Subject: locking knee for our least active wearers

We supply clinics that fit leg amputees who only walk indoors, often elderly. They need a plain single-axis prosthetic knee with a manual lock. It stays locked for walking, is released by hand to sit down, and locks by itself when the leg is straightened. We expect to sell 1,500 a year.

It must carry a 90 kg wearer. ISO 10328 proof loads, in line with the leg, are 2,240 N at 52 mm and 2,013 N at 72 mm ahead of the knee axis, and 1,750 N at 50 mm behind it, held by the lock. In daily use the lock sees up to 1,000 N at that last place.

Above, it takes the usual female pyramid receiver with four M8 set screws, so it needs the male pyramid: 16.8 mm across the top, faces leaning in by 15°, on a dome of 25 mm radius. Below, it takes a 30 mm shin tube, 30 mm deep.

Please keep it within 350 g, 100 mm overall height and 56 mm width, so that it goes under trousers and suits short wearers. It should bend at least 125°. The release must be reached from the thigh socket, whichever side the fitter chooses, and need no more than 15 N from weak fingers. Clothing must not be caught in the front of the joint. When play develops, the fitter should be able to take it out in the clinic with ordinary keys. Expect sweat and rain.

It will be made by a small precision machining firm. No single tool may cost more than about 6,000 euros, and one person assembles each knee at a bench. We need a works cost near 110 euros.

# The design

**Where the weight goes**

The email gives me two opposite load cases. Ahead of the axis, 2,013 N × 72 mm = 145 N m tries to straighten the knee past its stop; 2,240 N × 52 mm gives less, 116 N m. Behind it, 1,750 N × 50 mm = 87.5 N m tries to fold it against the lock, and 50 N m does so daily. Fatigue at 50 N m may prove harder than one proof load.

The first choice is where to put the hinge. On the tube's axis, the fork would be shallow, but standing weight would have no lever to hold the knee straight, and every small shift rearward would hang the wearer on the lock. I put the axis 15 mm behind the tube. A 90 kg wearer standing over the tube then presses the knee onto its stop with 883 N × 15 mm = 13 N m, and the lock rests. The price is ears that reach 27 mm behind the tube's axis.

The lower section is a fork, 50 mm wide, and the upper section's 28 mm tongue swings in it. I considered a lock with levers outside the cheeks, which is easier to reach. Two 4 mm levers would make it 58 mm wide, over the limit. So the lock goes between the cheeks, in the 24 mm between the tube's end and the knee axis, where it adds no height.

Both bodies are aluminium 7075-T6. Steel of the same shape would weigh 2.8 times as much and break the mass limit. Titanium would be strong enough but costs too much as bar for a 110 euro knee. Casting dies are beyond the tool limit. Milling and turning need only fixtures, and at 1,500 a year that settles it. The bodies are hard-anodised.

**A stop that can be adjusted**

The extension stop must take the 145 N m and also remove play. An M8x1 screw stands in the lower section 17.3 mm ahead of the axis, so it carries 145 / 0.0173 = 8.4 kN. Its 10 mm head meets a hardened steel pad glued into the upper section. Less the 6 mm hexagon socket, about 35 mm² touches, which gives 240 MPa: fine for hardened 420 stainless, too much to leave to bare aluminium over years. Backing the screw out lifts the upper section against the lock. An M4 screw with a brass tip, from the side, holds the setting.

**Holding 87.5 N m**

For the lock I choose hooks in tension on an 8 mm shaft that crosses the fork on the tube's axis, 12.3 mm below the hinge. A strut behind the hinge would have to stand within the 12 mm ear radius. Even at the full 12 mm it would carry 7.3 kN, while the hooks work at 15.3 mm and carry 87.5 / 0.0153 = 5.7 kN.

The latch has two hooks, each 8.1 mm wide, one either side of the stop screw. They drop about 2 mm over two teeth on the tongue. The hook faces are arcs about a point 0.3 mm ahead of the shaft, so load pulls them further in. Weak fingers therefore cannot release the knee while weight is folding it; the wearer must first stand on it straight. I accept that as the safer way round.

Between hooks and cheeks the shaft bends with 2.9 kN × 6.9 mm = 20 N m, or about 400 MPa, well within hardened 420. The teeth are aluminium and worry me more. Each runs into the web with a 1.6 mm radius, and the roots must be masked from the hard coat, in which cracks could start; the model doesn't say so yet. I estimate 210 to 280 MPa there at 50 N m, close to what bare 7075 stands in fatigue. A broken tooth drops the wearer, so the teeth must give way to a hardened steel insert in the tongue; its seat has to be worked out, with only about 4 mm of aluminium between the notches and the bushes, and it adds some grams and cost.

**Hinge and pyramid**

In the lock case the axle carries the hooks' pull plus the load, 5.7 + 1.75 = 7.5 kN. It is 10 mm hardened stainless, fixed in both ears by set screws in grooves, so that it does not turn in the aluminium. Two flanged bronze bushes in the tongue do the turning, at 3.7 kN / (10 × 11.9 mm) = 31 MPa. They also take side thrust and can be renewed.

The pyramid could be milled in one with the dome, which saves two pieces, but four M8 set screws press on it with about 9 kN each and would dent aluminium. It is a separate piece in 420. A square spigot takes the twist, and an M8x1 bolt of class 10.9 holds it down with about 17 kN. Tipping it about the flange's edge would take 170 N m; the worst load gives 2,013 N × 57 mm = 115 N m.

**One finger to sit down**

A spring behind a guide pin closes the latch with 17 N, rising to 36 N when open. As the knee straightens, the tongue's chin pushes the hooks aside and they snap over the teeth. For the release I weigh a push lever at the knee against a cord to the socket. The lever is cheaper, but the wearer would have to stoop. The cord wins.

It pulls a bail of 2.5 mm wire fixed to the shaft. The hooks are free at about 14° and the latch stops at 16°, which takes 9.2 mm of cord. At the open end the spring asks 0.28 N m / 34 mm = 8.2 N at the cord, before friction. The 2 mm nylon cord is looped round a grooved brass guide, trapped between two bends of the bail so that a sideways pull cannot drag it along. The handle slides on a stud in a nut laminated into the socket, at whatever side the fitter likes. Its slot allows 20 mm, so some slack and stretch do no harm.

**The gap in front**

A nylon kneecap hangs on a pin under the dome. As the knee bends it rides up a boss on the lower section, and a rubber ring round the barrel pulls it back. Kneecap and handle are moulded in straight-pull tools with no slides, and their cross holes are drilled in a jig. That keeps the tools simple.

I buy the set screws, clamp screw, spring pin, O-ring, cord and the paper clip that keeps the star nut with the handle until fitting. The rest of the small metal pieces come off the lathe, apart from the latch, bail, spring and punched star nut.

**Building it at a bench**

The stop screw and its locking screw go in first. Latch, shaft, guide pin, spring and spring screw follow, so the lock can be tried in the open fork. The upper section, already carrying bushes, stop pad and pyramid, comes in from the rear, leaning back, and rocks under the hooks; then the axle goes through. The cord guide is threaded on the half-bent bail before its last four bends. Bail, kneecap, ring and cord follow, and last the stop screw is set. For service, the axle's ends are tapped M6 for a puller.

**Against the email**

- Height: 88.5 mm of 100, met. Width: 50 mm of 56, met.
- Mass: about 300 g of 350, met; to be confirmed on the scale.
- Bending: 140° for the 125° asked, where the tongue lands on the slot's floor. Met. A receiver set at a tilt may touch the cord there, which the fitter must check; I have yet to work out how much tilt stays clear.
- Receiver (16.8 mm across the top, 15° faces, 25 mm dome radius) and 30 mm tube (socket 30 mm deep): met.
- Proof loads: the sums above hold for stop, shaft and pyramid, but I estimate local peaks of 1,000 to 1,200 MPa in the hooks. The aluminium teeth would see 370 to 490 MPa, too near their yield of about 500, so the steel ones must be sized for this load too. To be tested.
- Daily 50 N m on the lock: not met. Aluminium leaves no margin, with the tooth roots as the weak spot; to be tested with the steel teeth. The hooks' peaks, here 570 to 690 MPa, still need a fatigue sum.
- Release within 15 N: 8.2 N plus friction, to be tested with the cord led to the rear and to the side.
- Locking by itself: the spring shuts the hooks once the knee is straight; to be tested in use.
- Play: adjustable in the clinic with a 6 mm and a 2 mm key, met. The setting is fine: the hooks have 0.1 mm of play, so some 40° of the screw takes it all, and more would keep them from closing. A knee left unlocked can throw its wearer, so each setting ends with the screw 20° back in from where the hooks bind, and the lock seen to snap shut. The rule holds at the bench and goes into the fitter's instructions.
- Clothing: the front is covered; to be tried with cloth.
- Sweat and rain: the main pieces are stainless or anodised. Sweat would rust the usual blackened set screws and spring pin, so I buy these in stainless, for slightly more money. The clamp screw and the pyramid's bolt, of class 10.9, stay zinc-plated, as does the star nut. To be tested.
- Tool limit and works cost: not costed. Before release I need prices for both moulds, against 6,000 euros each, and for the whole knee, against 110. Milled aluminium, straight-pull moulds, jig-drilled holes and a star nut punched on a turret serve them.
- Assembly by one person: planned in the order above, to be tried at the bench.

The model below still has the aluminium teeth. I hold back its release until the steel ones are worked out.

design.py (build123d, millimetres) builds the pieces and their assembly, and ends with product, the parts list, where each made piece names the folder of its shop programs. Its other words: bodies: what moves as one, the first standing still; joins: how the copies of a body hold; joints: a tree, each at 0 in the pose drawn; after: joints that move first; holds_by: the pair that keeps a setting, or hand, or load; stops: copies that meet at the end of a range; couples: gears, screws, belts and cables; followers: pushed along until they touch; springs: their two ends; cables: drawn only; order: each copy with the way it comes from, and how far; show: about six seconds of the product at work; stands: false if it is held, hung or bolted down; mounted: what a wall, door or bench holds; slack: loose by nature, but captive; along: threaded on before the wire is fixed; part_of: the larger machine; in_place: wound, tied or threaded where it sits; carries: the load of its use; yearly: how many are made in a year; spec: the ratings, loads, sizes and flows of such a product; turn: leaves its place by turning; tools: tool points with their payload. Part 1 of 2:

FILE: design.py
"""Single-axis prosthetic knee with manual lock: pyramid above, 30 mm tube clamp below, for users to 90 kg."""

from functools import cache
from math import acos, atan2, cos, degrees, hypot, radians, sin, sqrt, tan

from build123d import *


# Axes. The shin tube stands on z, the kneecap looks toward -y, and the hinges lie along x.
knee_y, knee_z, flexion = 15, 54, 140
lock_z, release = 41.7, 16
cap_pin_y, cap_pin_up = -11, 7.7
axle_d, shaft_d, lead_in = 10, 8, 0.3
running_play = 0.06  # the fork's hard anodising takes half of this, the bushes' press fit a third

# Lower section: tube clamp
tube_d, tube_depth, tube_lead_in = 30, 30, 0.6  # socket for the 30 mm modular shin tube, H8
barrel_r, foot_chamfer_h, foot_chamfer_angle = 19, 2.5, 30
flare_r, flare_z = 12, 22.3
lug_w, lug_y, lug_fillet = 20, 24, 3.2
collar_r, collar_z, lug_top = 26.2, 14, 20
clamp_y, clamp_z, clamp_thread = 19, 9, 6
clamp_hole_d, clamp_seat_d = 6.4, 11  # on the side of the screw's head
slit_w, slit_r, slit_y, slit_z = 2, 20, 33, 15  # the slit ends in the saw's arc

# Lower section: fork
fork_w, ear_r, ear_chamfer = 50, 12, 2.5
nose_r, shoulder_y = 19.2, 4.3
top_slope, brow_r, brow_run = 31, 30, 20
scallop_r, scallop_y, scallop_z = 6.5, 24, 32.6
waist_w, waist_r, waist_z, taper_z = 39.6, 6.5, 32.2, 44
bail_pocket_r, keeper_y, keeper_thread = 5.2, -10.6, 4
keeper_l, keeper_tap_x, keeper_core_d, keeper_core_x = 8, -2.7, 3.3, -1.6  # the brass-tipped screw in this hole locks the stop screw
floor_slope, floor_depth, floor_fillet = 31, 12.6, 2.3  # the slot's floor

# Lower section: latch pocket, measured from the lock shaft along and square to the slot's floor
pocket_w, pocket_r, pocket_back, pocket_front, pocket_depth = 28.9, 2, 7.6, 6.1, 6
hook_room_front, hook_room_depth, land_w, land_r = 13.5, 2.4, 9, 3.2
trough_r, trough_l, trough_back, trough_back_r, trough_back_up = 5.9, 16, 6.7, 4.8, 1.5
finger_hole_d, finger_hole_l, screw_way_d = 6.5, 34, 4.5

# Extension stop and its boss, measured from the knee axis along and square to the floor
stop_ahead, stop_tap_below, stop_hole_below, stop_room_d = 17.3, 28.6, 30.1, 10.6
stop_thread, stop_l, stop_head_d, stop_head_l = 8, 14.5, 10, 6.4
stop_key, stop_socket_l = 6, 3.6
boss_w, boss_ahead, boss_crown_r, boss_crown_below = 12.8, 25.2, 4, 14
pad_d, pad_t, pad_chamfer, pad_fillet, pad_seat_d, pad_stem_d, pad_stem_l, pad_play = 9.6, 2.2, 0.2, 0.5, 11, 5, 3, 0.1

# Fine threads and the sockets of the screws that have them
fine_pitch, relief_l, relief_depth, socket_room = 1, 1.5, 0.65, 0.6

# Lock spring, in a bore from the rear
spring_z, spring_bore_d, spring_bore_y, spring_face_y, spring_face_d = 34, 5.2, -3, 17.2, 7.5
spring_thread, spring_pitch, spring_tap_l = 6, 0.75, 5.2
plug_l, plug_relief_d, plug_relief_l, plug_head_d, plug_head_l, plug_chamfer = 3.7, 5, 1.1, 7, 1.2, 0.5
plug_bore, plug_key, plug_socket_l = 2.9, 3, 2
spring_d, spring_wire, spring_coils, spring_free = 4.9, 0.8, 6, 11.9
guide_nose_l, guide_collar_d, guide_collar_l, guide_stem_d, guide_stem_l, guide_travel = 6, 5, 1.2, 2.8, 12.6, 2.3  # the open latch uses 2.2 of the travel

# Upper section, with heights from the knee axis
tongue_w, hub_r, tongue_chamfer = 28, 12, 1.5
front_y, corner_r, chin_slope, tab_lean = -17, 5.5, 34, 16.3  # at full flexion the rear face lies on the slot's floor
rim_r, rim_under, rim_cove, rim_fillet, tab_top = 20, 14.2, 2.3, 3.2, 15.5
dome_r, dome_centre, seat_z = 25, 1.3, 23.3  # R25 dome of the modular pyramid adapter
cap_slot_w, cap_slot_top, cap_slot_back = 10, 12.7, -7.2
cap_slot_r = 1.2  # the slot's corners are round
cap_slot_step_z, cap_slot_step_y = 3.4, -8.7
web_w, web_fillet, tooth_r, ledge_edge_r = 8, 1.6, 16.7, 0.3
root_r, root_angle, notch_wall_r, notch_wall_angle, notch_top_r = 3.6, 5.5, 6, 120, 2
ceiling_r = 14.55  # the hooks' notches are milled from the flanks and just show under the chin

# Flanged bushes in the tongue
bush_d, bush_l, bush_press, bush_flange_d, bush_flange_t, bush_recess_d, bush_recess_l, end_play = 12, 11.5, 0.03, 15, 1, 15.4, 0.5, 0.1
bush_face_x = tongue_w / 2 - bush_recess_l + bush_flange_t
slot_w = 2 * bush_face_x + end_play

# Pyramid: the four-sided male adapter of modular prostheses
pyramid_h, pyramid_w, pyramid_lean, pyramid_root_r = 11.2, 16.8, 15, 2.8
crown_r, crown_round, neck_r, neck_round, flange_r, flange_h = 10, 3.2, 8.6, 3.2, 10.4, 0.3
flange_sunk, spigot_w, spigot_l, spigot_r, spigot_play, spigot_room = 1.5, 14, 4.5, 2.5, 0.1, 0.3
bolt_thread, bolt_l, bolt_thread_l, bolt_head_d, bolt_head_l, bolt_key, bolt_socket_l = 8, 22.7, 12, 12, 3.8, 5, 3.6
bolt_fillet, bolt_hole_d, bolt_seat_d, bolt_seat_angle, bolt_tap_l = 1, 8.2, 12.6, 60, 17.2

# Axle and lock shaft
axle_end_thread, axle_chamfer = 6, 0.4
axle_bore_d, axle_tap_l, axle_groove_d, axle_groove_w = 5, 8, 9.2, 4.15
axle_screw_x, axle_screw_thread, axle_screw_l = 19.5, 4, 6
shaft_l, shaft_chamfer, shaft_mouth_d, shaft_bore_d, shaft_bore_l, bail_screw_mouth_d = 49, 0.7, 4.2, 2.5, 5, 3.5
latch_screw_thread, latch_screw_l, dimple_d, dimple_y, drill_point = 4, 4, 4.1, 2.5, 118
bail_hole_d, bail_hole_y, bail_screw_thread, bail_screw_l = 2.6, 0.75, 3, 4  # the wire stands behind the axis, so that its screws end nearly flush

# Latch, with angles from upright toward the rear
latch_w, latch_gap, latch_chamfer, hook_bevel = 28.6, 12.4, 0.6, 1.3
latch_hub_r, latch_crown_r, lobe_y, lobe_r, latch_waist_r, latch_waist_angle = 5.6, 6.2, 2.9, 3.8, 2, -72
hook_r, hook_undercut, hook_play = 11.3, 0.3, 0.1
gullet_r, gullet_angle, throat_r, throat_angle, tip_r, tip_angle = 2.35, -9, 1.7, -5.5, 0.35, 5.2
hook_nose_r, hook_nose_angle, hook_top_r, hook_reach, shoulder_r, heel_r = 1.3, -3, 14.3, 13.25, 2, 2.5
finger_w, finger_l, finger_r, finger_angle = 3, 8.6, 1.5, -144

# Bail, with heights from the lock shaft
wire_d, bail_w, bail_bend_r, bail_tip, bail_knee, bail_tip_chamfer = 2.5, 43.2, 5, 4.8, -9, 0.7
bail_corner_y, bail_corner_z = 17.8, -16.1
bail_dip_w, bail_dip_y, bail_dip_z = 15, 25, -16.8  # a dip keeps the cord under the receiver at full flexion
bail_seat_w, bail_seat_y, bail_seat_z = 9, 27.2, -21.6  # the cord's guide is captive between the two bends of the dip's floor

# Kneecap, measured from its hinge pin: rows of (height, distance ahead) up the middle of its face
cap_rows = [(-59, 10.2), (-54, 13.9), (-46, 18.4), (-37, 20.6), (-29, 21), (-20, 20.4), (-12, 18.5), (-5, 15.7), (0, 12.9), (6, 9)]
cap_axis_y, cap_wall, cap_w, cap_edge_r = 20, 2, 35, 0.8
cap_round, cap_shoulder_z, cap_foot_z = 21.5, -14.8, -34.7
tab_w, tab_crown, tab_slope, tab_eye_r, tab_wall, cap_draft = 9.2, 4.5, 6, 3.4, 2, 1
cap_pin_d, cap_pin_bore, cap_hole_d = 3, 1.8, 3.2
groove_y, groove_z, groove_r, groove_w, groove_slope = -14.7, -49, 22, 2.7, 10
backing_w, backing_wall, skid_x, skid_t, skid_z = 24, 1.8, 4, 1.4, -54.7
ring_d = 2.6
ring_rows = [(-22, 18.6), (-8, 20.5), (10, 21.9), (35, 22.3), (62, 21.8), (90, 21.3)]  # (degrees behind the side, height) on the barrel

# Cord guide and clamp
guide_d, guide_w, guide_bore, guide_root_d = 6.2, 4, 2.6, 4.6
ferrule_d, ferrule_l, ferrule_rise, strand_hole_d, strand_y, strand_lead_in = 10, 8, 12.5, 2.2, 1.35, 0.2
ferrule_screw_thread, ferrule_screw_l, ferrule_core_d, ferrule_core_l, strand_kink, kink_room = 5, 5, 4.2, 1.2, 0.7, 1
loop_lean, loop_swing = 17, 155

# Cord as shipped: an arc from the knee, a coil, and a turn back to the handle
cord_d, cord_pinch = 2, 0.3  # a set screw sinks so far into each strand that it bears on
cord_arc = [(7.5, 42, 74.5), (6.5, 47, 81.5), (4.5, 62, 92), (2.5, 84, 101), (-1, 114, 108)]
cord_return = [(-15, 131, 113), (-22, 138, 113), (-19, 147, 113), (-10, 150, 114), (-3, 147, 111)]
coil_at, coil_turn, coil_r, coil_twist, coil_turns = (-17.5, 116, 101.5), (29, 24, -33), 19, 2.2, 4

# Handle: y runs from the cord's end, z from the face that lies on the socket
handle_at, handle_dip, handle_heading = (-2, 142.5, 98.5), 50, -118
handle_l, handle_w, handle_h, handle_wall, handle_round, handle_draft = 44, 12.4, 13, 2, 1, 1
grip_w, grip_t, grip_fillet = 30, 2.4, 1  # finger bar
nipple_seat_d, nipple_press, nipple_l, nipple_hole_d = 5, 0.1, 12.2, 2.2
cord_hole_d, cord_z, cord_screw_y, cord_screw_thread, cord_screw_l = 2.3, 5.1, 15, 3, 5
stud_y = 31
slot_travel, hang_y, hang_d, floor_l, cord_tail_l = 20, 36.4, 2.3, 40.3, 9

# Stud, star nut, and the clip that holds it until fitting
stud_thread, stud_thread_l, stud_chamfer = 4, 6, 0.45
stud_d, stud_play, stud_shoulder_l, stud_head_d, stud_rim_l, stud_slot_w, stud_slot_l = 5, 0.3, 1, 7, 0.3, 1, 1.2
star_d, star_t, star_lobes, star_lobe_r, star_root_d, star_root_r, star_hole_d = 18, 1.9, 6, 2.3, 10, 1, 2
star_collar_h, star_mouth_d, stud_run_out = 1.4, 4.1, 1.05
clip_l, clip_w, clip_wire, clip_lean, star_hang, star_cock = 28, 7, 0.7, 12, 12, (-36, 17, 33)

# The head's way into the fork, with angles from upright toward the rear
head_way, head_lean, head_rocks_at = 67, 7.5, (0.5, 36)

UP, DOWN = (Align.CENTER, Align.CENTER, Align.MIN), (Align.CENTER, Align.CENTER, Align.MAX)
ALONG_X = (0, 90, 0)
FAR = 40  # beyond any face of a piece


def toward(start, angle, length):
    """The point at a length from start, at an angle from the second axis toward the first."""
    return start[0] + length * sin(radians(angle)), start[1] + length * cos(radians(angle))


def crossing(a, reach_a, b, reach_b):
    """The point at the given reaches from a and b, on the left of the line from a to b."""
    span = hypot(b[0] - a[0], b[1] - a[1])
    swing = acos((reach_a**2 + span**2 - reach_b**2) / (2 * reach_a * span))
    return toward(a, degrees(atan2(b[0] - a[0], b[1] - a[1]) - swing), reach_a)


def tangent(a, b):
    """The straight from circle a to circle b, each (x, y, radius); a negative radius turns clockwise."""
    span = hypot(b[0] - a[0], b[1] - a[1])
    slant = (a[2] - b[2]) / span
    side = atan2(b[1] - a[1], b[0] - a[0]) - acos(slant if abs(slant) < 1 - 1e-9 else round(slant))
    return [(x + r * cos(side), y + r * sin(side)) for x, y, r in (a, b)]


def outline(circles, plane=Plane.XY):
    """A sketch of arcs and their tangents, counter-clockwise; a circle of radius 0 is a corner."""
    straights = [tangent(a, b) for a, b in zip(circles, circles[1:] + circles[:1])]
    with BuildSketch(plane) as sketch:
        with BuildLine():
            for (x, y, r), (_, start), (end, onward) in zip(circles, straights[-1:] + straights, straights):
                if r:
                    first, last = (degrees(atan2(u - x, v - y)) for u, v in (start, end))
                    swing = (last - first) % (360 if r < 0 else -360)
                    ThreePointArc(start, toward((x, y), first + swing / 2, abs(r)), end)
                if hypot(end[0] - onward[0], end[1] - onward[1]) > 1e-4:
                    Line(end, onward)
        make_face()
    return sketch.sketch


def mirrored(half):
    """A symmetric outline from its right half, which runs from bottom to top."""
    return half + [(-x, y, r) for x, y, r in reversed(half) if x]


def lugged(radius, width, fillet_r, end):
    """The outline of a round with a lug at its rear."""
    x = width / 2 + fillet_r
    return mirrored([(0, 0, radius), (x, sqrt((radius + fillet_r) ** 2 - x**2), -fillet_r), (width / 2, end, 0)])


def at_x(x, outward=1, y=0):
    return Plane((x, y, 0), x_dir=(0, outward, 0), z_dir=(outward, 0, 0))


def slanted(origin, angle):
    """A plane whose normal leans from upright toward the rear; its y runs rearward."""
    return Plane(origin, x_dir=(1, 0, 0), z_dir=(0, sin(radians(angle)), cos(radians(angle))))


def bore(plane, at, d, depth, mouth=0):
    """A hole down from a plane, with a 45 degree lead-in, to be subtracted."""
    with BuildPart() as hole:
        with Locations(plane.location * Pos(*at)):
            Cylinder(d / 2, depth, align=DOWN)
            if mouth:
                Cone(d / 2, d / 2 + mouth, mouth, align=DOWN)
    return hole.part


def chamfered_plate(circles, width, size):
    """An outline in side view, as thick as width, with the edges of both faces chamfered."""
    with BuildPart() as plate:
        extrude(outline(circles, Plane.YZ), width / 2, both=True)
        chamfer([edge for face in plate.faces().filter_by(Axis.X) for edge in face.edges()], size)
    return plate.part


def key_socket(top, key, depth, pilot_l=0):
    """A hexagon socket down from a height, with its pilot hole, to be subtracted."""
    with BuildPart() as socket:
        with BuildSketch(Plane.XY.offset(top)):
            RegularPolygon(key / 2, 6, major_radius=False)
        extrude(amount=-depth)
        if pilot_l:
            add(bore(Plane.XY.offset(top), (0, 0), key - 0.1, pilot_l))
    return socket.part


def cross_bore(at, d, width, mouth=0):
    """A hole along x between two faces, with a lead-in at each, to be subtracted."""
    with BuildPart() as hole:
        with Locations(Pos(0, *at) * Rot(ALONG_X)):
            Cylinder(d / 2, width)
        if mouth:
            add(bore(at_x(width / 2), at, d, mouth, mouth))
            mirror(about=Plane.YZ)
    return hole.part


# ---------------------------------------------------------------- Lower section
knee, lock = (knee_y, knee_z), (0, lock_z)
top_z, back_y = knee_z + ear_r, knee_y + ear_r
floor = slanted((0, *knee), floor_slope)
_, lock_t, lock_n = floor.to_local_coords(Vector(0, *lock))

foot_plan = lugged(barrel_r, lug_w, lug_fillet, lug_y)
collar_top = (collar_r + collar_z - lug_top, lug_top)
flare = [(barrel_r, lug_top, 0), (barrel_r + flare_r, flare_z, -flare_r), (FAR, flare_z + flare_r, 0)]
fork_plan = mirrored([(0, 0, nose_r), (fork_w / 2, shoulder_y, 0), (fork_w / 2, back_y + 1, 0)])
fork_rear = mirrored([(waist_w / 2, -1, 0), (waist_w / 2 + waist_r, waist_z, -waist_r), (fork_w / 2, taper_z, 0), (fork_w / 2, top_z + 1, 0)])
brow = toward(toward(knee, -top_slope, ear_r - brow_r), -90 - top_slope, brow_run)
fork_edge = [(FAR, scallop_z - scallop_r, 0), (scallop_y, scallop_z, -scallop_r), (*knee, ear_r), (*brow, brow_r), (brow[0] - brow_r, 0, 0)]
boss_crown = toward(toward(knee, floor_slope - 90, boss_ahead - boss_crown_r), floor_slope + 180, boss_crown_below)
boss_edge = [(*knee, ear_r), (*boss_crown, boss_crown_r), (*toward(toward(boss_crown, floor_slope - 90, boss_crown_r), floor_slope + 180, FAR / 2), 0)]
pocket_x, land_x = pocket_w / 2 - pocket_r, land_w / 2 + land_r
pocket_plan = [(pocket_x, lock_t - pocket_front + pocket_r, pocket_r), (pocket_x, lock_t + pocket_back - pocket_r, pocket_r),
               (land_x, lock_t + pocket_back - land_r, land_r), (land_x, lock_t - pocket_front + land_r, land_r)]
hook_room_plan = mirrored([(pocket_x, lock_t - hook_room_front + pocket_r, pocket_r), (pocket_x, lock_t, pocket_r)])
trough_section = [(lock_t, lock_n, trough_r), (lock_t + trough_back - trough_back_r, lock_n + trough_back_up, trough_back_r), (lock_t + trough_back, 0, 0), (lock_t - trough_r, 0, 0)]
finger_tip = toward((0, 0), finger_angle, finger_l)
finger_hole_t = lock_t + toward((0, 0), finger_angle - floor_slope, finger_l)[0] - finger_r + sqrt(finger_hole_d**2 - finger_w**2) / 2


@cache
def make_lower_section():
    with BuildPart() as ears:
        add(chamfered_plate(fork_edge + [(FAR, 0, 0)], fork_w, ear_chamfer))
        # A boss ahead of the stop screw is the ramp on which the kneecap slides
        extrude(outline(boss_edge, Plane.YZ), boss_w / 2, both=True)
    with BuildPart() as foot:
        extrude(outline(foot_plan), lug_top)
        sole = foot.faces().sort_by(Axis.Z)[0]
        chamfer(sole.edges(), foot_chamfer_h * tan(radians(foot_chamfer_angle)), foot_chamfer_h, reference=sole)
        with BuildSketch(Plane.XZ):
            Polygon((0, 0), (collar_r, 0), (collar_r, collar_z), collar_top, (0, lug_top), align=None)
        revolve(axis=Axis.Z, mode=Mode.INTERSECT)
    with BuildPart() as part:
        # A turned flare, trimmed to the fork from above, from the side and from the rear
        revolve(outline([(0, lug_top, 0), *flare, (FAR, top_z + 1, 0), (0, top_z + 1, 0)], Plane.XZ), Axis.Z)
        extrude(outline(fork_plan), top_z + 1, mode=Mode.INTERSECT)
        add(ears.part, mode=Mode.INTERSECT)
        extrude(outline(fork_rear, Plane.XZ), FAR, both=True, mode=Mode.INTERSECT)
        add(foot.part)
        # Slot for the tongue; its floor is the flexion stop
        with BuildSketch(Plane(floor.location * Plane.XZ.location)):
            with Locations((0, FAR / 2 - floor_depth)):
                RectangleRounded(slot_w, FAR, floor_fillet)
        extrude(amount=FAR, both=True, mode=Mode.SUBTRACT)
        # The latch lies in a trough with a pocket at each end; its heels stop on the floor ahead, its finger on the wall of the drain hole
        extrude(outline(hook_room_plan, floor.offset(lock_n - hook_room_depth)), -lock_n, mode=Mode.SUBTRACT)
        pocket = extrude(outline(pocket_plan, floor.offset(lock_n - pocket_depth)), -lock_n, mode=Mode.SUBTRACT)
        mirror(pocket, about=Plane.YZ, mode=Mode.SUBTRACT)
        extrude(outline(trough_section, Plane(floor.location * Plane.YZ.location)), trough_l / 2, both=True, mode=Mode.SUBTRACT)
        add(bore(floor, (0, finger_hole_t), finger_hole_d, finger_hole_l), mode=Mode.SUBTRACT)
        # Stop screw
        for d, depth in ((stop_room_d, hook_room_depth - lock_n), (stop_thread, stop_tap_below), (stop_thread - fine_pitch, stop_hole_below)):
            add(bore(floor, (0, -stop_ahead), d, depth), mode=Mode.SUBTRACT)
        # Pockets for the bail's legs, bores of axle and lock shaft, and the keeper screw's hole
        for side in (1, -1):
            with BuildSketch(at_x(side * waist_w / 2, side)):
                with Locations((0, (lock_z + waist_z) / 2)):
                    SlotCenterToCenter(lock_z - waist_z, 2 * bail_pocket_r, rotation=90)
            extrude(amount=fork_w / 2, mode=Mode.SUBTRACT)
        add(cross_bore(knee, axle_d, fork_w, lead_in), mode=Mode.SUBTRACT)
        add(cross_bore(lock, shaft_d, waist_w, lead_in), mode=Mode.SUBTRACT)
        for d, end in ((keeper_thread, keeper_tap_x), (keeper_core_d, keeper_core_x)):
            add(bore(at_x(-fork_w / 2, -1), (-keeper_y, lock_z), d, fork_w / 2 + end), mode=Mode.SUBTRACT)
        # Tube socket
        add(bore(Plane.XY.reverse(), (0, 0), tube_d, tube_depth, tube_lead_in), mode=Mode.SUBTRACT)
        # From the rear: the spring's bore, the way to the latch's screw, and the axle's screws
        for x, z, d, end in ((0, spring_z, spring_face_d, spring_face_y), (0, spring_z, spring_thread, spring_face_y - spring_tap_l), (0, spring_z, spring_bore_d, spring_bore_y),
                             (0, lock_z, screw_way_d, 0), (axle_screw_x, knee_z, axle_screw_thread, knee_y), (-axle_screw_x, knee_z, axle_screw_thread, knee_y)):
            add(bore(Plane((x, FAR, z), z_dir=(0, 1, 0)), (0, 0), d, FAR - end), mode=Mode.SUBTRACT)
        # Clamp screw and slit
        seat = at_x(lug_w / 2)
        add(bore(seat.offset(lug_w), (clamp_y, clamp_z), clamp_seat_d, lug_w), mode=Mode.SUBTRACT)
        add(bore(seat, (clamp_y, clamp_z), clamp_hole_d, lug_w / 2), mode=Mode.SUBTRACT)
        add(bore(seat, (clamp_y, clamp_z), clamp_thread, lug_w + barrel_r), mode=Mode.SUBTRACT)
        with BuildSketch(Plane.YZ):
            with Locations((slit_y, 0)):
                SlotCenterToCenter(2 * slit_z, 2 * slit_r, rotation=90)
        extrude(amount=slit_w / 2, both=True, mode=Mode.SUBTRACT)
    return part.part


# ---------------------------------------------------------------- Upper section; its origin is on the pyramid's axis, level with the knee axis
hub, lock_in_upper = (knee_y, 0), (0, lock_z - knee_z)
tab_y = knee_y + hub_r + 1
body_plan = mirrored([(tongue_w / 2 - corner_r, front_y + corner_r, corner_r), (tongue_w / 2, tab_y, 0)])
rim_plan = lugged(rim_r, tongue_w, rim_fillet, tab_y)
chin_start = toward(hub, 180 + chin_slope, hub_r)
chin_end, tab_end = toward(chin_start, chin_slope - 90, FAR), toward(toward(hub, 90 - tab_lean, hub_r), -tab_lean, FAR / 2)
tongue_edge = [(*chin_end, 0), (*hub, hub_r), (*tab_end, 0)]
ledge_centre, ledge_r = (-hook_undercut, lock_z - knee_z), hook_r - hook_play
notch_root = toward(ledge_centre, root_angle, ledge_r + root_r)
notch_wall = toward(notch_root, notch_wall_angle, root_r - notch_wall_r)
notch_ceiling = toward(lock_in_upper, -top_slope, ceiling_r)
notch_top_rise = ceiling_r - notch_top_r - slanted((0, *lock_in_upper), -top_slope).to_local_coords(Vector(0, *notch_wall)).Z
notch_top = toward(notch_wall, degrees(acos(notch_top_rise / (notch_wall_r - notch_top_r))) - top_slope, notch_wall_r - notch_top_r)
notch_edge = [(*toward(hub, 200 + chin_slope, tooth_r), 0), (*hub, -tooth_r), (*crossing(ledge_centre, ledge_r - ledge_edge_r, hub, tooth_r - ledge_edge_r), -ledge_edge_r),
              (*ledge_centre, -ledge_r), (*notch_root, root_r), (*notch_wall, notch_wall_r), (*notch_top, notch_top_r), (*toward(notch_ceiling, -90 - top_slope, hub_r / 2), 0)]
seat_r = sqrt(dome_r**2 - (seat_z - dome_centre) ** 2)
rim_top = dome_centre + sqrt(dome_r**2 - rim_r**2)
pad_face = slanted((0, *hub), floor_slope + 180).offset(floor_depth)
flange_seat_z = seat_z - flange_sunk
spigot_seat_z = flange_seat_z - spigot_l - spigot_room


@cache
def make_upper_section():
    with BuildPart() as relief:
        with Locations((0, 0, rim_under)):
            Box(2 * FAR, 2 * tab_y - 1, FAR, align=DOWN)
        extrude(outline(body_plan), FAR, both=True, mode=Mode.SUBTRACT)
        fillet([edge for edge in relief.edges().group_by(Axis.Z)[-1] if abs(edge.center().X) < rim_r and edge.center().Y > -rim_r], rim_cove)
    with BuildPart() as tongue:
        add(chamfered_plate(tongue_edge + [(chin_end[0], tab_end[1], 0)], tongue_w, tongue_chamfer))
        with Locations((0, -2, rim_under - rim_cove - 1)):
            Box(2 * FAR, 2 * rim_r, FAR, align=UP)
    with BuildPart() as notches:
        # Each tooth runs into the web with a radius, which ends short of the hook
        extrude(outline(notch_edge, at_x(web_w / 2)), tongue_w / 2)
        fillet(notches.faces().sort_by(Axis.X)[0].edges(), web_fillet)
        mirror(about=Plane.YZ)
    with BuildPart() as part:
        # Rim and rear tab, the body under them, and the dome
        extrude(outline(rim_plan, Plane.XY.offset(tab_top)), -FAR)
        add(relief.part, mode=Mode.SUBTRACT)
        add(tongue.part, mode=Mode.INTERSECT)
        with BuildSketch(Plane.XZ):
            with BuildLine():
                Polyline((seat_r, seat_z), (0, seat_z), (0, tab_top), (rim_r, tab_top), (rim_r, rim_top))
                RadiusArc((rim_r, rim_top), (seat_r, seat_z), -dome_r)
            make_face()
        revolve(axis=Axis.Z)
        # A tooth for each hook; the chin below it is the ramp that pushes the hook aside as the knee straightens
        add(notches.part, mode=Mode.SUBTRACT)
        # Slot for the kneecap's tab
        for back, top, bottom in ((cap_slot_back, cap_slot_top, cap_slot_step_z), (cap_slot_step_y, cap_pin_up, -cap_pin_up)):
            with BuildSketch(Plane.XZ.offset(-back)):
                with Locations((0, (top + bottom) / 2)):
                    RectangleRounded(cap_slot_w, top - bottom, cap_slot_r)
            extrude(amount=FAR, mode=Mode.SUBTRACT)
        add(cross_bore((cap_pin_y, cap_pin_up), cap_pin_d, tongue_w), mode=Mode.SUBTRACT)
        # Seats of the bushes and the extension stop
        add(cross_bore(hub, bush_d, tongue_w - 2 * bush_recess_l, lead_in), mode=Mode.SUBTRACT)
        for side in (1, -1):
            add(bore(at_x(side * tongue_w / 2, side, knee_y), (0, 0), bush_recess_d, bush_recess_l), mode=Mode.SUBTRACT)
        add(bore(pad_face, (0, stop_ahead), pad_seat_d, pad_t), mode=Mode.SUBTRACT)
        add(bore(pad_face.offset(-pad_t), (0, stop_ahead), pad_stem_d, pad_stem_l + lead_in, pad_fillet), mode=Mode.SUBTRACT)
        # Recess, square pocket and thread for the pyramid
        add(bore(Plane.XY.offset(seat_z), (0, 0), 2 * (flange_r + spigot_play), flange_sunk), mode=Mode.SUBTRACT)
        with BuildSketch(Plane.XY.offset(flange_seat_z)):
            RectangleRounded(spigot_w, spigot_w, spigot_r)
        extrude(amount=spigot_seat_z - flange_seat_z, mode=Mode.SUBTRACT)
        chamfer(part.faces().filter_by_position(Axis.Z, flange_seat_z - 0.01, flange_seat_z + 0.01).filter_by(Axis.Z)[0].inner_wires()[0].edges(), lead_in)
        add(bore(Plane.XY.offset(seat_z), (0, 0), bolt_thread, bolt_tap_l), mode=Mode.SUBTRACT)
        add(bore(Plane.XY.offset(seat_z), (0, 0), bolt_thread - fine_pitch, bolt_tap_l + relief_l), mode=Mode.SUBTRACT)
    return part.part


neck_z = flange_h + sqrt(neck_round**2 - (neck_r + neck_round - flange_r) ** 2)
pyramid_turned = [(flange_r, -flange_sunk, 0), (flange_r, flange_h, 0), (neck_r + neck_round, neck_z, -neck_round), (crown_r - crown_round, pyramid_h - crown_round, crown_round), (0, pyramid_h, 0)]
root_z = flange_h + pyramid_root_r
root_x = pyramid_w / 2 - (pyramid_h - root_z) * tan(radians(pyramid_lean)) + pyramid_root_r / cos(radians(pyramid_lean))
pyramid_face = [(flange_r + 1, flange_h, 0), (root_x, root_z, -pyramid_root_r), (*toward((pyramid_w / 2, pyramid_h), pyramid_lean, 1), 0)]
bolt_flare = tan(radians(bolt_seat_angle / 2))
bolt_seat_z = pyramid_h - (bolt_seat_d - bolt_thread) / 2 / bolt_flare
bolt_cone_l = (bolt_head_d - bolt_thread) / 2 / bolt_flare
bolt_neck = (bolt_thread / 2 + bolt_fillet, -bolt_fillet * tan(radians(bolt_seat_angle / 4)), -bolt_fillet)
bolt_side = [(bolt_thread / 2, -bolt_l, 0), bolt_neck, (bolt_head_d / 2, bolt_cone_l, 0), (bolt_head_d / 2, bolt_head_l, 0)]


def make_pyramid():
    with BuildPart() as part:
        revolve(outline([(0, -flange_sunk, 0)] + pyramid_turned, Plane.XZ), Axis.Z)
        for plane in (Plane.XZ, Plane.YZ):
            extrude(outline(mirrored([(flange_r + 1, -FAR, 0)] + pyramid_face), plane), FAR, both=True, mode=Mode.INTERSECT)
        # A square spigot sets its faces true to the knee axis and takes the twist; the bolt draws the flange into the dome's recess
        chamfer(part.faces().sort_by(Axis.Z)[0].edges(), lead_in)
        with BuildSketch(Plane.XY.offset(-flange_sunk)):
            RectangleRounded(spigot_w - spigot_play, spigot_w - spigot_play, spigot_r)
        extrude(amount=-spigot_l)
        chamfer(part.faces().sort_by(Axis.Z)[0].edges(), lead_in)
        with Locations((0, 0, pyramid_h)):
            CounterSinkHole(bolt_hole_d / 2, bolt_seat_d / 2, FAR, bolt_seat_angle)
    return part.part


def make_pyramid_bolt():
    """M8 x 1, with a conical head that backs the pyramid's faces against the receiver's set screws; its origin is where the cone meets the shank"""
    with BuildPart() as part:
        revolve(outline([(0, -bolt_l, 0), *bolt_side, (0, bolt_head_l, 0)], Plane.XZ), Axis.Z)
        chamfer(part.edges().sort_by(Axis.Z)[0], relief_depth)
        add(key_socket(bolt_head_l, bolt_key, bolt_socket_l, bolt_socket_l + socket_room), mode=Mode.SUBTRACT)
    return part.part


def make_extension_stop():
    """The steel pad that covers the whole head of the stop screw; its face is at z = 0"""
    with BuildPart() as part:
        Cylinder(pad_d / 2, pad_t, align=DOWN)
        Cylinder((pad_stem_d - pad_play) / 2, pad_t + pad_stem_l, align=DOWN)
        ends = part.edges().filter_by(GeomType.CIRCLE).sort_by(Axis.Z)
        chamfer([ends[0], ends[-1]], pad_chamfer)
        fillet(part.edges().filter_by_position(Axis.Z, -pad_t, -pad_t).sort_by(SortBy.RADIUS)[0], pad_fillet)
    return part.part


def make_stop_screw():
    """M8 x 1; backed out, it lifts the upper section against the hooks. Its face is at z = 0"""
    with BuildPart() as part:
        with Locations((0, 0, -stop_head_l - relief_l)):
            Cylinder(stop_thread / 2, stop_l - stop_head_l - relief_l, align=DOWN)
        chamfer(part.edges().sort_by(Axis.Z)[0], relief_depth)
        Cylinder(stop_thread / 2 - relief_depth, stop_head_l + relief_l, align=DOWN)
        Cylinder(stop_head_d / 2, stop_head_l, align=DOWN)
        chamfer(part.edges().sort_by(Axis.Z)[-1], lead_in)
        add(key_socket(0, stop_key, stop_socket_l, stop_socket_l + socket_room), mode=Mode.SUBTRACT)
    return part.part


def make_knee_axle():
    with BuildPart() as part:
        Cylinder((axle_d - running_play) / 2, fork_w, rotation=ALONG_X)
        chamfer(part.edges().filter_by(GeomType.CIRCLE), axle_chamfer)
        # Grooves for the screws that fix it in both ears
        with Locations((axle_screw_x, 0, 0), (-axle_screw_x, 0, 0)):
            Cylinder(axle_d, axle_groove_w, rotation=ALONG_X, mode=Mode.SUBTRACT)
            Cylinder(axle_groove_d / 2, axle_groove_w, rotation=ALONG_X)
        Cylinder(axle_bore_d / 2, fork_w, rotation=ALONG_X, mode=Mode.SUBTRACT)
        for side in (1, -1):
            add(bore(at_x(side * fork_w / 2, side), (0, 0), axle_end_thread, axle_tap_l, lead_in / 2), mode=Mode.SUBTRACT)
    return part.part


def make_bush():
    """The knee's bearing and thrust face in one; the flange stands on z = 0"""
    with BuildPart() as part:
        Cylinder(bush_flange_d / 2, bush_flange_t, align=UP)
        Cylinder((bush_d + bush_press) / 2, bush_l, align=DOWN)
        Hole(axle_d / 2)
        ends = part.faces().sort_by(Axis.Z)
        chamfer(ends[0].edges() + ends[-1].edges(), lead_in)
    return part.part


# ---------------------------------------------------------------- Lock; its latch, shaft and bail have their origin on the shaft's axis
pivot, hook_centre = (0, 0), (-hook_undercut, 0)
back_heading = release + floor_slope - 90  # the way in which the hooks' backs face the pocket's end when the lock is open
latch_hub, lobe = (*pivot, latch_hub_r), (lobe_y, 0, lobe_r)
hook_throat = [(*toward(pivot, gullet_angle, latch_crown_r + gullet_r), -gullet_r), (*toward(hook_centre, throat_angle, hook_r - throat_r), -throat_r), (*hook_centre, -hook_r)]
hook_back = [(*toward(hook_centre, tip_angle, hook_r + tip_r), tip_r), (*toward(pivot, hook_nose_angle, hook_top_r - hook_nose_r), hook_nose_r), (*pivot, hook_top_r),
             (*toward(pivot, back_heading + degrees(acos((hook_reach - shoulder_r) / (hook_top_r - shoulder_r))), hook_top_r - shoulder_r), shoulder_r),
             (*toward(toward(pivot, back_heading, hook_reach - heel_r), back_heading + 90, heel_r - hook_room_depth), heel_r)]
latch_belly = [hook_back[-1], (*toward(pivot, latch_waist_angle, latch_hub_r + latch_waist_r), -latch_waist_r), latch_hub, lobe]
latch_side = [(*pivot, latch_crown_r), *hook_throat, *hook_back[:-1], *latch_belly]
bevel_edge = [(*toward(toward(pivot, back_heading, hook_reach), back_heading + turn, hook_top_r), 0) for turn in (90, -90)]
belly_edge = [(*toward(hook_back[-1], -20, 3 * heel_r), 0), *latch_belly, (*toward(lobe, 55, 2 * lobe_r), 0)]
finger_side = [(*crossing(finger_tip, finger_r + latch_waist_r, pivot, latch_hub_r + latch_waist_r), -latch_waist_r), (*finger_tip, finger_r),
               (*crossing(pivot, latch_hub_r + latch_waist_r, finger_tip, finger_r + latch_waist_r), -latch_waist_r)]


def make_latch():
    """Two hooks on one hub. Their faces are arcs about a point just ahead of the shaft: tips that have entered run home, and load draws them in"""
    with BuildPart() as part:
        extrude(outline(latch_side, Plane.YZ), latch_w / 2, both=True)
        # Chamfers that lead it into its pocket and clear the pocket's corners
        add(chamfered_plate(bevel_edge + [(FAR, -FAR, 0)], latch_w, hook_bevel), mode=Mode.INTERSECT)
        add(chamfered_plate([(y, z, r and r + lead_in) for y, z, r in belly_edge] + [(FAR, FAR, 0), (-FAR / 4, FAR, 0)], latch_w + 2 * lead_in, latch_chamfer + 2 * lead_in), mode=Mode.INTERSECT)
        # The gap between the hooks, and the finger on which the spring presses
        with BuildSketch(Plane.YZ):
            Circle(FAR)
            add(outline([latch_hub, lobe]), mode=Mode.SUBTRACT)
        extrude(amount=latch_gap / 2, both=True, mode=Mode.SUBTRACT)
        extrude(outline([latch_hub, *finger_side], Plane.YZ), finger_w / 2, both=True)
        add(cross_bore(pivot, shaft_d, latch_w, lead_in), mode=Mode.SUBTRACT)
        add(bore(Plane.XZ.reverse().offset(FAR), (0, 0), latch_screw_thread, FAR), mode=Mode.SUBTRACT)
    return part.part


def make_lock_shaft():
    with BuildPart() as part:
        Cylinder((shaft_d - running_play) / 2, shaft_l, rotation=ALONG_X)
        chamfer(part.edges().filter_by(GeomType.CIRCLE), shaft_chamfer)
        for side in (1, -1):
            add(bore(at_x(side * shaft_l / 2, side), (0, 0), shaft_bore_d, shaft_bore_l, (shaft_mouth_d - shaft_bore_d) / 2), mode=Mode.SUBTRACT)
            with Locations((side * bail_w / 2, bail_hole_y, 0)):
                Cylinder(bail_hole_d / 2, FAR, mode=Mode.SUBTRACT)
            mouth = (bail_screw_mouth_d - bail_screw_thread) / 2
            add(bore(Plane.XZ.offset(shaft_d / 2), (side * bail_w / 2, 0), bail_screw_thread, shaft_d / 2 + bail_hole_y, mouth), mode=Mode.SUBTRACT)
        # The latch's screw enters a dimple at the rear, where the hooks' pull bends the shaft least
        add(bore(Plane.XZ.reverse().offset(shaft_d), (0, 0), dimple_d, shaft_d - dimple_y), mode=Mode.SUBTRACT)
        with Locations(Plane.XZ.offset(-dimple_y)):
            Cone(dimple_d / 2, 0, dimple_d / 2 / tan(radians(drill_point / 2)), align=UP, mode=Mode.SUBTRACT)
    return part.part


bail_leg = [(bail_w / 2, bail_hole_y, bail_tip), (bail_w / 2, bail_hole_y, bail_knee), (bail_w / 2, bail_corner_y, bail_corner_z),
            (bail_dip_w / 2, bail_dip_y, bail_dip_z), (bail_seat_w / 2, bail_seat_y, bail_seat_z)]
bail_corners = bail_leg + [(-x, y, z) for x, y, z in reversed(bail_leg)]


def bent_wire(corners, radius):
    """The centre line of a wire that is bent at each corner."""
    edges, start = [], Vector(corners[0])
    for before, corner, after in zip(*(map(Vector, corners[k:]) for k in range(3))):
        inward, onward = (corner - before).normalized(), (after - corner).normalized()
        lead = radius * tan(radians(inward.get_angle(onward)) / 2)
        edges += [Edge.make_line(start, corner - inward * lead), Edge.make_tangent_arc(corner - inward * lead, inward, corner + onward * lead)]
        start = corner + onward * lead
    return Wire(edges + [Edge.make_line(start, corners[-1])])


bail_line = bent_wire(bail_corners, bail_bend_r)


def make_bail():
    with BuildPart() as part:
        with BuildSketch(Plane(bail_corners[0])):
            Circle(wire_d / 2)
        sweep(path=bail_line)
        chamfer(part.edges().group_by(Axis.Z)[-1], bail_tip_chamfer)
    return part.part


def plunger_y(turn):
    """Where the guide pin's tip stands when the lock is turned so far open."""
    y, z = toward(pivot, finger_angle - turn, finger_l)
    return y + sqrt((finger_r + guide_stem_d / 2) ** 2 - (lock_z + z - spring_z) ** 2) - guide_stem_d / 2


spring_y = plunger_y(0) + guide_nose_l + guide_collar_l
spring_l = round(spring_face_y - plug_l - spring_y, 2)


def make_guide_pin():
    """The spring's plunger, guided by its collar in the bore and by its stem in the spring screw; its tip is at z = 0"""
    with BuildPart() as part:
        with Locations((0, 0, -guide_stem_d / 2)):
            Sphere(guide_stem_d / 2)
            Cylinder(guide_stem_d / 2, guide_nose_l + guide_collar_l + guide_stem_l - guide_stem_d / 2, align=DOWN)
        chamfer(part.edges().sort_by(Axis.Z)[0], lead_in)
        with Locations((0, 0, -guide_nose_l)):
            Cylinder(guide_collar_d / 2, guide_collar_l, align=DOWN)
        chamfer(part.edges().filter_by(GeomType.CIRCLE).group_by(SortBy.RADIUS)[-1].sort_by(Axis.Z)[-1], lead_in)
    return part.part


def make_spring_screw():
    """M6 x 0.75, screwed home on its head; the guide pin's stem passes right through it. Its origin is under the head"""
    with BuildPart() as part:
        with Locations((0, 0, -plug_relief_l)):
            Cylinder(spring_thread / 2, plug_l - plug_relief_l, align=DOWN)
        Cylinder(plug_relief_d / 2, plug_relief_l, align=DOWN)
        Cylinder(plug_head_d / 2, plug_head_l, align=UP)
        ends = part.edges().filter_by(GeomType.CIRCLE).sort_by(Axis.Z)
        chamfer([ends[0], ends[-1]], plug_chamfer)
        Hole(plug_bore / 2)
        add(key_socket(plug_head_l, plug_key, plug_socket_l), mode=Mode.SUBTRACT)
    return part.part


def make_lock_spring():
    with BuildPart() as part:
        Cylinder(spring_d / 2, spring_l, align=UP)
        Hole(spring_d / 2 - spring_wire)
    return part.part


# ---------------------------------------------------------------- Kneecap; its origin is on its hinge pin
tab_plane = slanted((0, 0, tab_crown), -tab_slope)
groove_plane = slanted((0, *toward((groove_y, groove_z), 90 - groove_slope, groove_r)), -groove_slope)


def cap_body(inset):
    """All that lies behind the kneecap's face, or behind a surface so far under it."""
    face = Edge.make_spline([Vector(cap_axis_y + ahead, z) for z, ahead in cap_rows])
    points = [face @ (k / 12) + (face % (k / 12)).rotate(Axis.Z, 90) * inset for k in range(13)]
    with BuildPart() as body:
        with BuildSketch(Plane((0, cap_axis_y, 0), x_dir=(1, 0, 0), z_dir=(0, -1, 0))):
            with BuildLine():
                Spline(points)
                Polyline(points[-1], (0, points[-1].Y), (0, points[0].Y), points[0])
            make_face()
        revolve(axis=Axis((0, cap_axis_y, 0), (0, 0, 1)))
    return body.part


def on_groove(angle):
    return groove_plane.from_local_coords(toward((0, 0), 180 - angle, groove_r))


def cap_channel(width):
    """The ring's groove, open to the front and rising toward both sides; with a greater width, the wall round it."""
    floor = Edge.make_three_point_arc(*(on_groove(angle) + (*toward((0, 0), -angle, width / 2), 0) for angle in (-70, 0, 70)))
    mouth = width / 2 + FAR / 2 * tan(radians(cap_draft))
    section = [(-width / 2, 0, width / 2), (-FAR / 2, mouth, 0), (-FAR / 2, -mouth, 0)]
    with BuildPart() as channel:
        sweep(outline(section, Plane(floor @ 0, x_dir=(0, 1, 0), z_dir=(1, 0, 0))), floor, normal=(1, 0, 0))
    return channel.part


def cap_slab(x, width, y, draft=cap_draft):
    """An upright slab that has its width at y and narrows toward the rear."""
    ends = -FAR / 2 - cap_wall, tab_crown
    front, back = (width / 2 + (y - end) * tan(radians(draft)) for end in ends)
    with BuildPart() as slab:
        extrude(outline([(x - front, ends[0], 0), (x + front, ends[0], 0), (x + back, ends[1], 0), (x - back, ends[1], 0)]), 2 * FAR, both=True)
    return slab.part


@cache
def make_kneecap(drilled=True):
    mid_wall = cap_body(cap_wall / 2)
    skid_y = -sqrt(barrel_r**2 - (skid_x - skid_t / 2) ** 2) - cap_pin_y
    with BuildPart() as tab:
        # Two cheeks under a roof
        tab_side = [(0, 0, tab_eye_r), (0, tab_crown - tab_eye_r, tab_eye_r + 0.1), (-FAR / 2, tab_crown, 0), (-FAR / 2, -tab_eye_r - 0.5, 0)]
        extrude(outline(tab_side, Plane.YZ), tab_w, both=True)
        add(cap_slab(0, tab_w, front_y - cap_pin_y), mode=Mode.INTERSECT)
        add(cap_slab(0, tab_w - 2 * tab_wall, front_y - cap_pin_y, -cap_draft).split(tab_plane.offset(-tab_wall), Keep.BOTTOM), mode=Mode.SUBTRACT)
    with BuildPart() as backing:
        # The wall behind the groove, and two skids that slide on the lower section
        skid_side = [(-FAR / 2, skid_z - 1.5, 0), (skid_y - 1, skid_z + 0.3, 1), (skid_y - 4, skid_z + 3, 4), (-FAR / 2, groove_z + 7, 0)]
        extrude(outline(skid_side, Plane.YZ), backing_w, both=True)
        add(cap_slab(skid_x, skid_t, skid_y), mode=Mode.INTERSECT)
        mirror(about=Plane.YZ)
        add(cap_channel(groove_w + 2 * backing_wall) & cap_slab(0, backing_w, skid_y))
    with BuildPart() as part:
        with BuildSketch(Plane.XZ):
            with BuildLine():
                foot, shoulder = (cap_w / 2, cap_foot_z - sqrt(cap_round**2 - cap_w**2 / 4)), (cap_w / 2, cap_shoulder_z)
                crown = toward((cap_w / 2 - cap_round, cap_shoulder_z), 20, cap_round)
                RadiusArc((-foot[0], foot[1]), foot, -cap_round)
                for side in (1, -1):
                    Line((side * foot[0], foot[1]), (side * shoulder[0], shoulder[1]))
                    RadiusArc((side * shoulder[0], shoulder[1]), (side * crown[0], crown[1]), -side * cap_round)
                Line(crown, (-crown[0], crown[1]))
            make_face()
        extrude(amount=FAR)
        add(cap_body(0), mode=Mode.INTERSECT)
        fillet(part.faces().filter_by(GeomType.REVOLUTION).sort_by(Axis.Y)[0].edges(), cap_edge_r)
        add(cap_body(cap_wall), mode=Mode.SUBTRACT)
        add(tab.part & mid_wall)
        add(backing.part & mid_wall)
        split(bisect_by=tab_plane, keep=Keep.BOTTOM)
        add(cap_channel(groove_w), mode=Mode.SUBTRACT)
        if drilled:
            add(cross_bore((0, 0), cap_hole_d, 2 * tab_w), mode=Mode.SUBTRACT)
    return part.part


cap_hinge = Vector(0, cap_pin_y, knee_z + cap_pin_up)
ring_front = [cap_hinge + on_groove(angle) for angle in (0, 16, 32)]
ring_rear = [Vector(*toward((0, 0), 90 - angle, barrel_r + ring_d / 2), z) for angle, z in ring_rows]


def make_ring():
    """The O-ring as it lies stretched in the kneecap's groove and round the barrel."""
    span = (ring_front[-1] * 3 + ring_rear[0] * 2) / 5 + (0.5, -0.2, -0.2)
    with BuildPart() as part:
        with BuildSketch(Plane(ring_front[0], z_dir=(1, 0, 0))):
            Circle(ring_d / 2)
        sweep(path=Edge.make_spline([*ring_front, span, *ring_rear], [Vector(1, 0, 0), Vector(-1, 0, 0)]))
        mirror(about=Plane.YZ)
    return part.part


# ---------------------------------------------------------------- Release cord
def make_cable_guide():
    """A grooved thimble, round which the cord is looped; it turns on the bail and is too long to pass its bends"""
    with BuildPart() as part:
        Cylinder(guide_d / 2, guide_w)
        Torus(guide_root_d / 2 + cord_d / 2, cord_d / 2, mode=Mode.SUBTRACT)
        Hole(guide_bore / 2)
    return part.part


def make_cable_clamp():
    """Each strand of the loop has a hole of its own; one set screw kinks both into the pocket under its tip"""
    with BuildPart() as part:
        Cylinder(ferrule_d / 2, ferrule_l)
        chamfer(part.edges().filter_by(GeomType.CIRCLE), lead_in)
        for end in (Plane.XY, Plane.XY.reverse()):
            for y in (strand_y, -strand_y):
                add(bore(end.offset(ferrule_l / 2), (0, y), strand_hole_d, ferrule_l, strand_lead_in), mode=Mode.SUBTRACT)
        add(bore(at_x(ferrule_d / 2), (0, 0), ferrule_screw_thread, ferrule_d / 2 + kink_room), mode=Mode.SUBTRACT)
        add(bore(at_x(ferrule_d / 2), (0, 0), ferrule_core_d, ferrule_d / 2 + kink_room + ferrule_core_l), mode=Mode.SUBTRACT)
    return part.part


def make_nipple():
    """A cross pin pressed through both walls of the handle; it takes the threads of the two screws that pinch the cord."""
    with BuildPart() as part:
        Cylinder((nipple_seat_d + nipple_press) / 2, nipple_l)
        chamfer(part.edges().filter_by(GeomType.CIRCLE), lead_in)
        Hole(cord_screw_thread / 2)
        Cylinder(nipple_hole_d / 2, FAR, rotation=(90, 0, 0), mode=Mode.SUBTRACT)
    return part.part


def make_handle(drilled=True):
    inner = handle_w / 2 - handle_wall
    plan = mirrored([(grip_w / 2 - grip_t / 2, grip_t / 2, grip_t / 2), (handle_w / 2 + grip_fillet, grip_t + grip_fillet, -grip_fillet), (handle_w / 2 - handle_round, handle_l - handle_round, handle_round)])
    channel = mirrored([(inner - handle_round, grip_t + handle_round, handle_round), (inner, handle_l + 1, 0)])
    with BuildPart() as part:
        extrude(outline(plan), handle_h, taper=handle_draft)
        extrude(outline(channel, Plane.XY.offset(handle_wall)), handle_h, taper=-handle_draft, mode=Mode.SUBTRACT)
        # The stud's slot, over twice as long as the pull and countersunk so that the stud's head passes under the nipple, and a hole to hang it by
        with BuildSketch(Plane.XY.offset(stud_shoulder_l - stud_play / 3)) as slot:
            with Locations((0, stud_y - slot_travel / 2)):
                SlotCenterToCenter(slot_travel - stud_play, stud_d + stud_play, rotation=90)
        extrude(slot.sketch, -handle_wall, mode=Mode.SUBTRACT)
        extrude(slot.sketch, handle_wall - stud_shoulder_l + stud_play / 3, taper=-45, mode=Mode.SUBTRACT)
        add(bore(Plane.XY.offset(handle_wall), (0, hang_y), hang_d, handle_wall), mode=Mode.SUBTRACT)
        with Locations((0, floor_l, 0)):
            Box(2 * inner, FAR, handle_wall, align=(Align.CENTER, Align.MIN, Align.MIN), mode=Mode.SUBTRACT)
        if drilled:
            add(bore(Plane.XZ, (0, cord_z), cord_hole_d, 2 * grip_t), mode=Mode.SUBTRACT)
            add(cross_bore((cord_screw_y, cord_z), nipple_seat_d, handle_w), mode=Mode.SUBTRACT)
    return part.part


stud_top = stud_shoulder_l + (stud_head_d - stud_d) / 2 + stud_rim_l
stud_side = [(stud_thread / 2 - stud_chamfer, -stud_thread_l), (stud_thread / 2, stud_chamfer - stud_thread_l), (stud_thread / 2, 0),
             (stud_d / 2, 0), (stud_d / 2, stud_shoulder_l), (stud_head_d / 2, stud_top - stud_rim_l), (stud_head_d / 2, stud_top)]


def make_stud():
    """The countersunk shoulder screw on which the handle slides; its M4 end goes into the star nut in the socket's wall."""
    with BuildPart() as part:
        with BuildSketch(Plane.XZ):
            Polygon((0, -stud_thread_l), *stud_side, (0, stud_top), align=None)
        revolve(axis=Axis.Z)
        with Locations((0, 0, stud_top)):
            Box(FAR, stud_slot_w, stud_slot_l, align=DOWN, mode=Mode.SUBTRACT)
    return part.part


star_step = 360 / star_lobes
star_holes = [toward((0, 0), -k * star_step, star_d / 2 - star_lobe_r) for k in range(star_lobes)]

star_plan = [circle for k, at in enumerate(star_holes) for circle in ((*at, star_lobe_r), (*toward((0, 0), -(k + 0.5) * star_step, star_root_d / 2 + star_root_r), -star_root_r))]


def make_star_nut():
    with BuildPart() as part:
        extrude(outline(star_plan), star_t)
        # A punched collar lengthens the thread; the other mouth clears the run-out of the stud's thread
        Cylinder((stud_thread + star_t) / 2, star_t + star_collar_h, align=UP)
        Hole(stud_thread / 2)
        Cylinder(star_mouth_d / 2, stud_run_out, align=UP, mode=Mode.SUBTRACT)
        with Locations(*star_holes):
            Hole(star_hole_d / 2)
    return part.part


# ---------------------------------------------------------------- Bought pieces
clip_top_r = clip_w / 2 - clip_wire - 0.05


def make_paper_clip():
    """It keeps the star nut with the handle until fitting; the origin is the centre of its top bend."""
    left, right, outer, inner = -clip_top_r, clip_top_r, clip_w - clip_wire - clip_top_r, clip_wire + 0.2 - clip_top_r
    low = clip_top_r + clip_w / 2 + clip_wire / 2 - clip_l
    with BuildPart() as part:
        with BuildLine(Plane.YZ) as line:
            Line((inner, 0.15 * low), (inner, 0.72 * low))
            RadiusArc((inner, 0.72 * low), (right, 0.72 * low), (inner - right) / 2)
            Line((right, 0.72 * low), (right, 0))
            RadiusArc((right, 0), (left, 0), -clip_top_r)
            Line((left, 0), (left, low))
            RadiusArc((left, low), (outer, low), (left - outer) / 2)
            Line((outer, low), (outer, 0.25 * low))
        with BuildSketch(Plane((0, inner, 0.15 * low))):
            Circle(clip_wire / 2)
        sweep(path=line.wire())
    return part.part


def point_chamfer(d):
    return min(0.12 * d, 0.6)


def set_screw(d, length):
    """ISO 4026, with its top at z = 0."""
    with BuildPart() as part:
        Cylinder(d / 2, length, align=DOWN)
        chamfer(part.edges().sort_by(Axis.Z)[0], point_chamfer(d))
        add(key_socket(0, d / 2, 0.39 * length), mode=Mode.SUBTRACT)
    return part.part


def make_clamp_screw():
    """ISO 4762 M6x20."""
    head_d, key = 10, 5
    with BuildPart() as part:
        Cylinder(head_d / 2, clamp_thread, align=UP)
        Cylinder(clamp_thread / 2, lug_w, align=DOWN)
        ends = part.edges().filter_by(GeomType.CIRCLE).sort_by(Axis.Z)
        chamfer([ends[0], ends[-1]], point_chamfer(clamp_thread))
        add(key_socket(clamp_thread, key, 0.55 * clamp_thread), mode=Mode.SUBTRACT)
    return part.part


def spring_pin(d, bore_d, length):
    """As pressed in, standing on z = 0; its slit or coils are left out"""
    with BuildPart() as part:
        Cylinder(d / 2, length, align=UP)
        chamfer(part.edges().filter_by(GeomType.CIRCLE), lead_in / 2)
        Hole(bore_d / 2)
    return part.part


# ---------------------------------------------------------------- Places
def pointing(at, way):
    """A place whose z points along way."""
    return Plane(at, z_dir=way).location


on_upper, on_lock = Pos(0, 0, knee_z), Pos(0, 0, lock_z)
keeper_off = floor.to_local_coords(Vector(0, keeper_y, lock_z)).Y + stop_ahead - keeper_thread / 2 + point_chamfer(keeper_thread)
keeper_x = -sqrt(stop_thread**2 / 4 - keeper_off**2) - keeper_l
eye = Vector(0, bail_seat_y, lock_z + bail_seat_z)
open_eye = (on_lock * Rot(release, 0, 0) * Pos(eye - (0, 0, lock_z))).position
pull = round((eye - cord_arc[0]).length - (open_eye - cord_arc[0]).length, 1)
on_loop = Pos(eye) * Rot(-loop_lean, 0, 0)
on_handle = Pos(handle_at) * Rot(0, 0, handle_heading) * Rot(-handle_dip, 0, 0)
handle = Plane(on_handle)
on_clip = on_handle * Pos(0, (hang_y + floor_l) / 2 + 0.2, handle_wall - 1.1) * Rot(handle_dip - clip_lean, 0, 0)
on_star = on_clip * Pos(0, (clip_w - clip_wire) / 2, -star_hang) * Rot(star_cock) * Rot(0, 180, 0) * Pos(0, 0, -(star_t + star_collar_h) / 2)


def coil_points():
    """The spare cord, in turns that are twisted round each other."""
    on_coil = Pos(coil_at) * Rot(0, 0, coil_turn[2]) * Rot(0, coil_turn[1], 0) * Rot(coil_turn[0], 0, 0)
    angles = range(90, 360 * coil_turns - 240, 45)
    twists = [radians(angle * (1 + 1 / coil_turns)) for angle in angles]
    return [(on_coil * Pos(*toward((0, 0), 90 - angle, coil_r + coil_twist * cos(twist)), coil_twist * sin(twist))).position for angle, twist in zip(angles, twists)]


def run(*stretches):
    """A cord's points, each with its body and its direction."""
    points = [(body, Vector(point)) for body, stretch in stretches for point in stretch]
    chords = [(end - start).normalized() for (_, start), (_, end) in zip(points, points[1:])]
    return [[body, point, (before + after).normalized()] for (body, point), before, after in zip(points, chords[:1] + chords, chords + chords[-1:])]


loop_r = guide_root_d / 2 + cord_d / 2
strand_heights = [ferrule_rise + share * ferrule_l for share in (-0.5, 0, 0.7)]
cord_tail = [(on_loop * Pos(0, -strand_y, z)).position for z in reversed(strand_heights)]
cord_wrap = [(on_loop * Pos(0, *toward((0, 0), angle, loop_r))).position for angle in range(280, 79, -40)]
cord_start = [(on_loop * Pos(0, strand_y, z)).position for z in strand_heights]
cord_lead = cord_return + [(on_handle * Pos(0, -cord_d, cord_z)).position]
cord_end = [(on_handle * Pos(0, y, cord_z)).position for y in (0, cord_screw_y, cord_screw_y + cord_tail_l)]

if __name__ == "__main__":
    assembly = Compound(children=[
        Location() * make_lower_section(),  # Lower section-1
        on_upper * make_upper_section(),  # Upper section-1
        on_upper * Pos(0, 0, seat_z) * make_pyramid(),  # Pyramid-1
        on_upper * Pos(0, 0, seat_z + bolt_seat_z) * make_pyramid_bolt(),  # Pyramid bolt-1
        on_upper * pad_face.location * Pos(0, stop_ahead) * make_extension_stop(),  # Extension stop-1
        floor.location * Pos(0, -stop_ahead, -floor_depth) * make_stop_screw(),  # Stop screw-1
        pointing((keeper_x, keeper_y, lock_z), (-1, 0, 0)) * set_screw(keeper_thread, keeper_l),  # Keeper screw-1
        Pos(0, *knee) * make_knee_axle(),  # Knee axle-1
        *[pointing((side * axle_screw_x, knee_y + axle_groove_d / 2 + axle_screw_l, knee_z), (0, 1, 0)) * set_screw(axle_screw_thread, axle_screw_l) for side in (-1, 1)],  # Axle screw
        *[pointing((side * (bush_face_x - bush_flange_t), *knee), (side, 0, 0)) * make_bush() for side in (-1, 1)],  # Bush
        on_lock * make_latch(),  # Latch-1
        on_lock * make_lock_shaft(),  # Lock shaft-1
        on_lock * pointing((0, dimple_y + latch_screw_l, 0), (0, 1, 0)) * set_screw(latch_screw_thread, latch_screw_l),  # Latch screw-1
        on_lock * make_bail(),  # Bail-1
        *[on_lock * pointing((side * bail_w / 2, bail_hole_y - wire_d / 2 - bail_screw_l, 0), (0, -1, 0)) * set_screw(bail_screw_thread, bail_screw_l) for side in (-1, 1)],  # Bail screw
        pointing((0, plunger_y(0), spring_z), (0, -1, 0)) * make_guide_pin(),  # Guide pin-1
        pointing((0, spring_y, spring_z), (0, 1, 0)) * make_lock_spring(),  # Lock spring-1
        pointing((0, spring_face_y, spring_z), (0, 1, 0)) * make_spring_screw(),  # Spring screw-1
        Pos(cap_hinge) * make_kneecap(),  # Kneecap-1
        pointing(cap_hinge - (tongue_w / 2, 0, 0), (1, 0, 0)) * spring_pin(cap_pin_d, cap_pin_bore, tongue_w),  # Cap pin-1
        Location() * make_ring(),  # Ring-1
        pointing((lug_w / 2, clamp_y, clamp_z), (1, 0, 0)) * make_clamp_screw(),  # Clamp screw-1
        pointing(eye, (1, 0, 0)) * make_cable_guide(),  # Cable guide-1
        on_loop * Pos(0, 0, ferrule_rise) * make_cable_clamp(),  # Cable clamp-1
        on_loop * pointing((cord_d / 2 - strand_kink + ferrule_screw_l, 0, ferrule_rise), (1, 0, 0)) * set_screw(ferrule_screw_thread, ferrule_screw_l),  # Cable screw-1
        on_handle * make_handle(),  # Handle-1
        on_handle * Pos(0, cord_screw_y, cord_z) * Rot(ALONG_X) * make_nipple(),  # Nipple-1
        *[on_handle * pointing((side * (cord_d / 2 - cord_pinch + cord_screw_l), cord_screw_y, cord_z), (side, 0, 0)) * set_screw(cord_screw_thread, cord_screw_l) for side in (-1, 1)],  # Handle screw
        on_handle * Pos(0, stud_y, 0) * make_stud(),  # Stud-1
        on_clip * make_paper_clip(),  # Paper clip-1
        on_star * make_star_nut(),  # Star nut-1
    ])


def put(copy, way):
    """A step of assembly: the copy comes straight in from this way."""
    return {"put": [copy], "from": way, "travel": 1.5 * FAR}


def screw_thread(male, d, pitch, start, end):
    return {"male": male, "d": d, "pitch": pitch, "from": start, "to": end}


X, Y, Z = Vector(1, 0, 0), Vector(0, 1, 0), Vector(0, 0, 1)
stop_mouth, stop_end = (floor.from_local_coords((0, -stop_ahead, -below)) for below in (hook_room_depth - lock_n, stop_tap_below))
anodised = "#a09878 anodised aluminium"
product = {
    "name": "Manual locking prosthetic knee",
    "yearly": 1500,
    "pieces": {
        "Lower section": {"folder": "lower_section", "material": "aluminium 7075-T6", "finish": anodised,
                          "threads": [screw_thread(False, stop_thread, fine_pitch, stop_mouth, stop_end),
                                      screw_thread(False, spring_thread, spring_pitch, [0, spring_face_y, spring_z], [0, spring_face_y - spring_tap_l, spring_z])]},
        "Upper section": {"folder": "upper_section", "material": "aluminium 7075-T6", "finish": anodised,
                          "threads": [screw_thread(False, bolt_thread, fine_pitch, Z * spigot_seat_z, Z * (seat_z - bolt_tap_l))]},
        "Pyramid": {"folder": "pyramid", "material": "stainless steel 420", "finish": "stainless steel"},
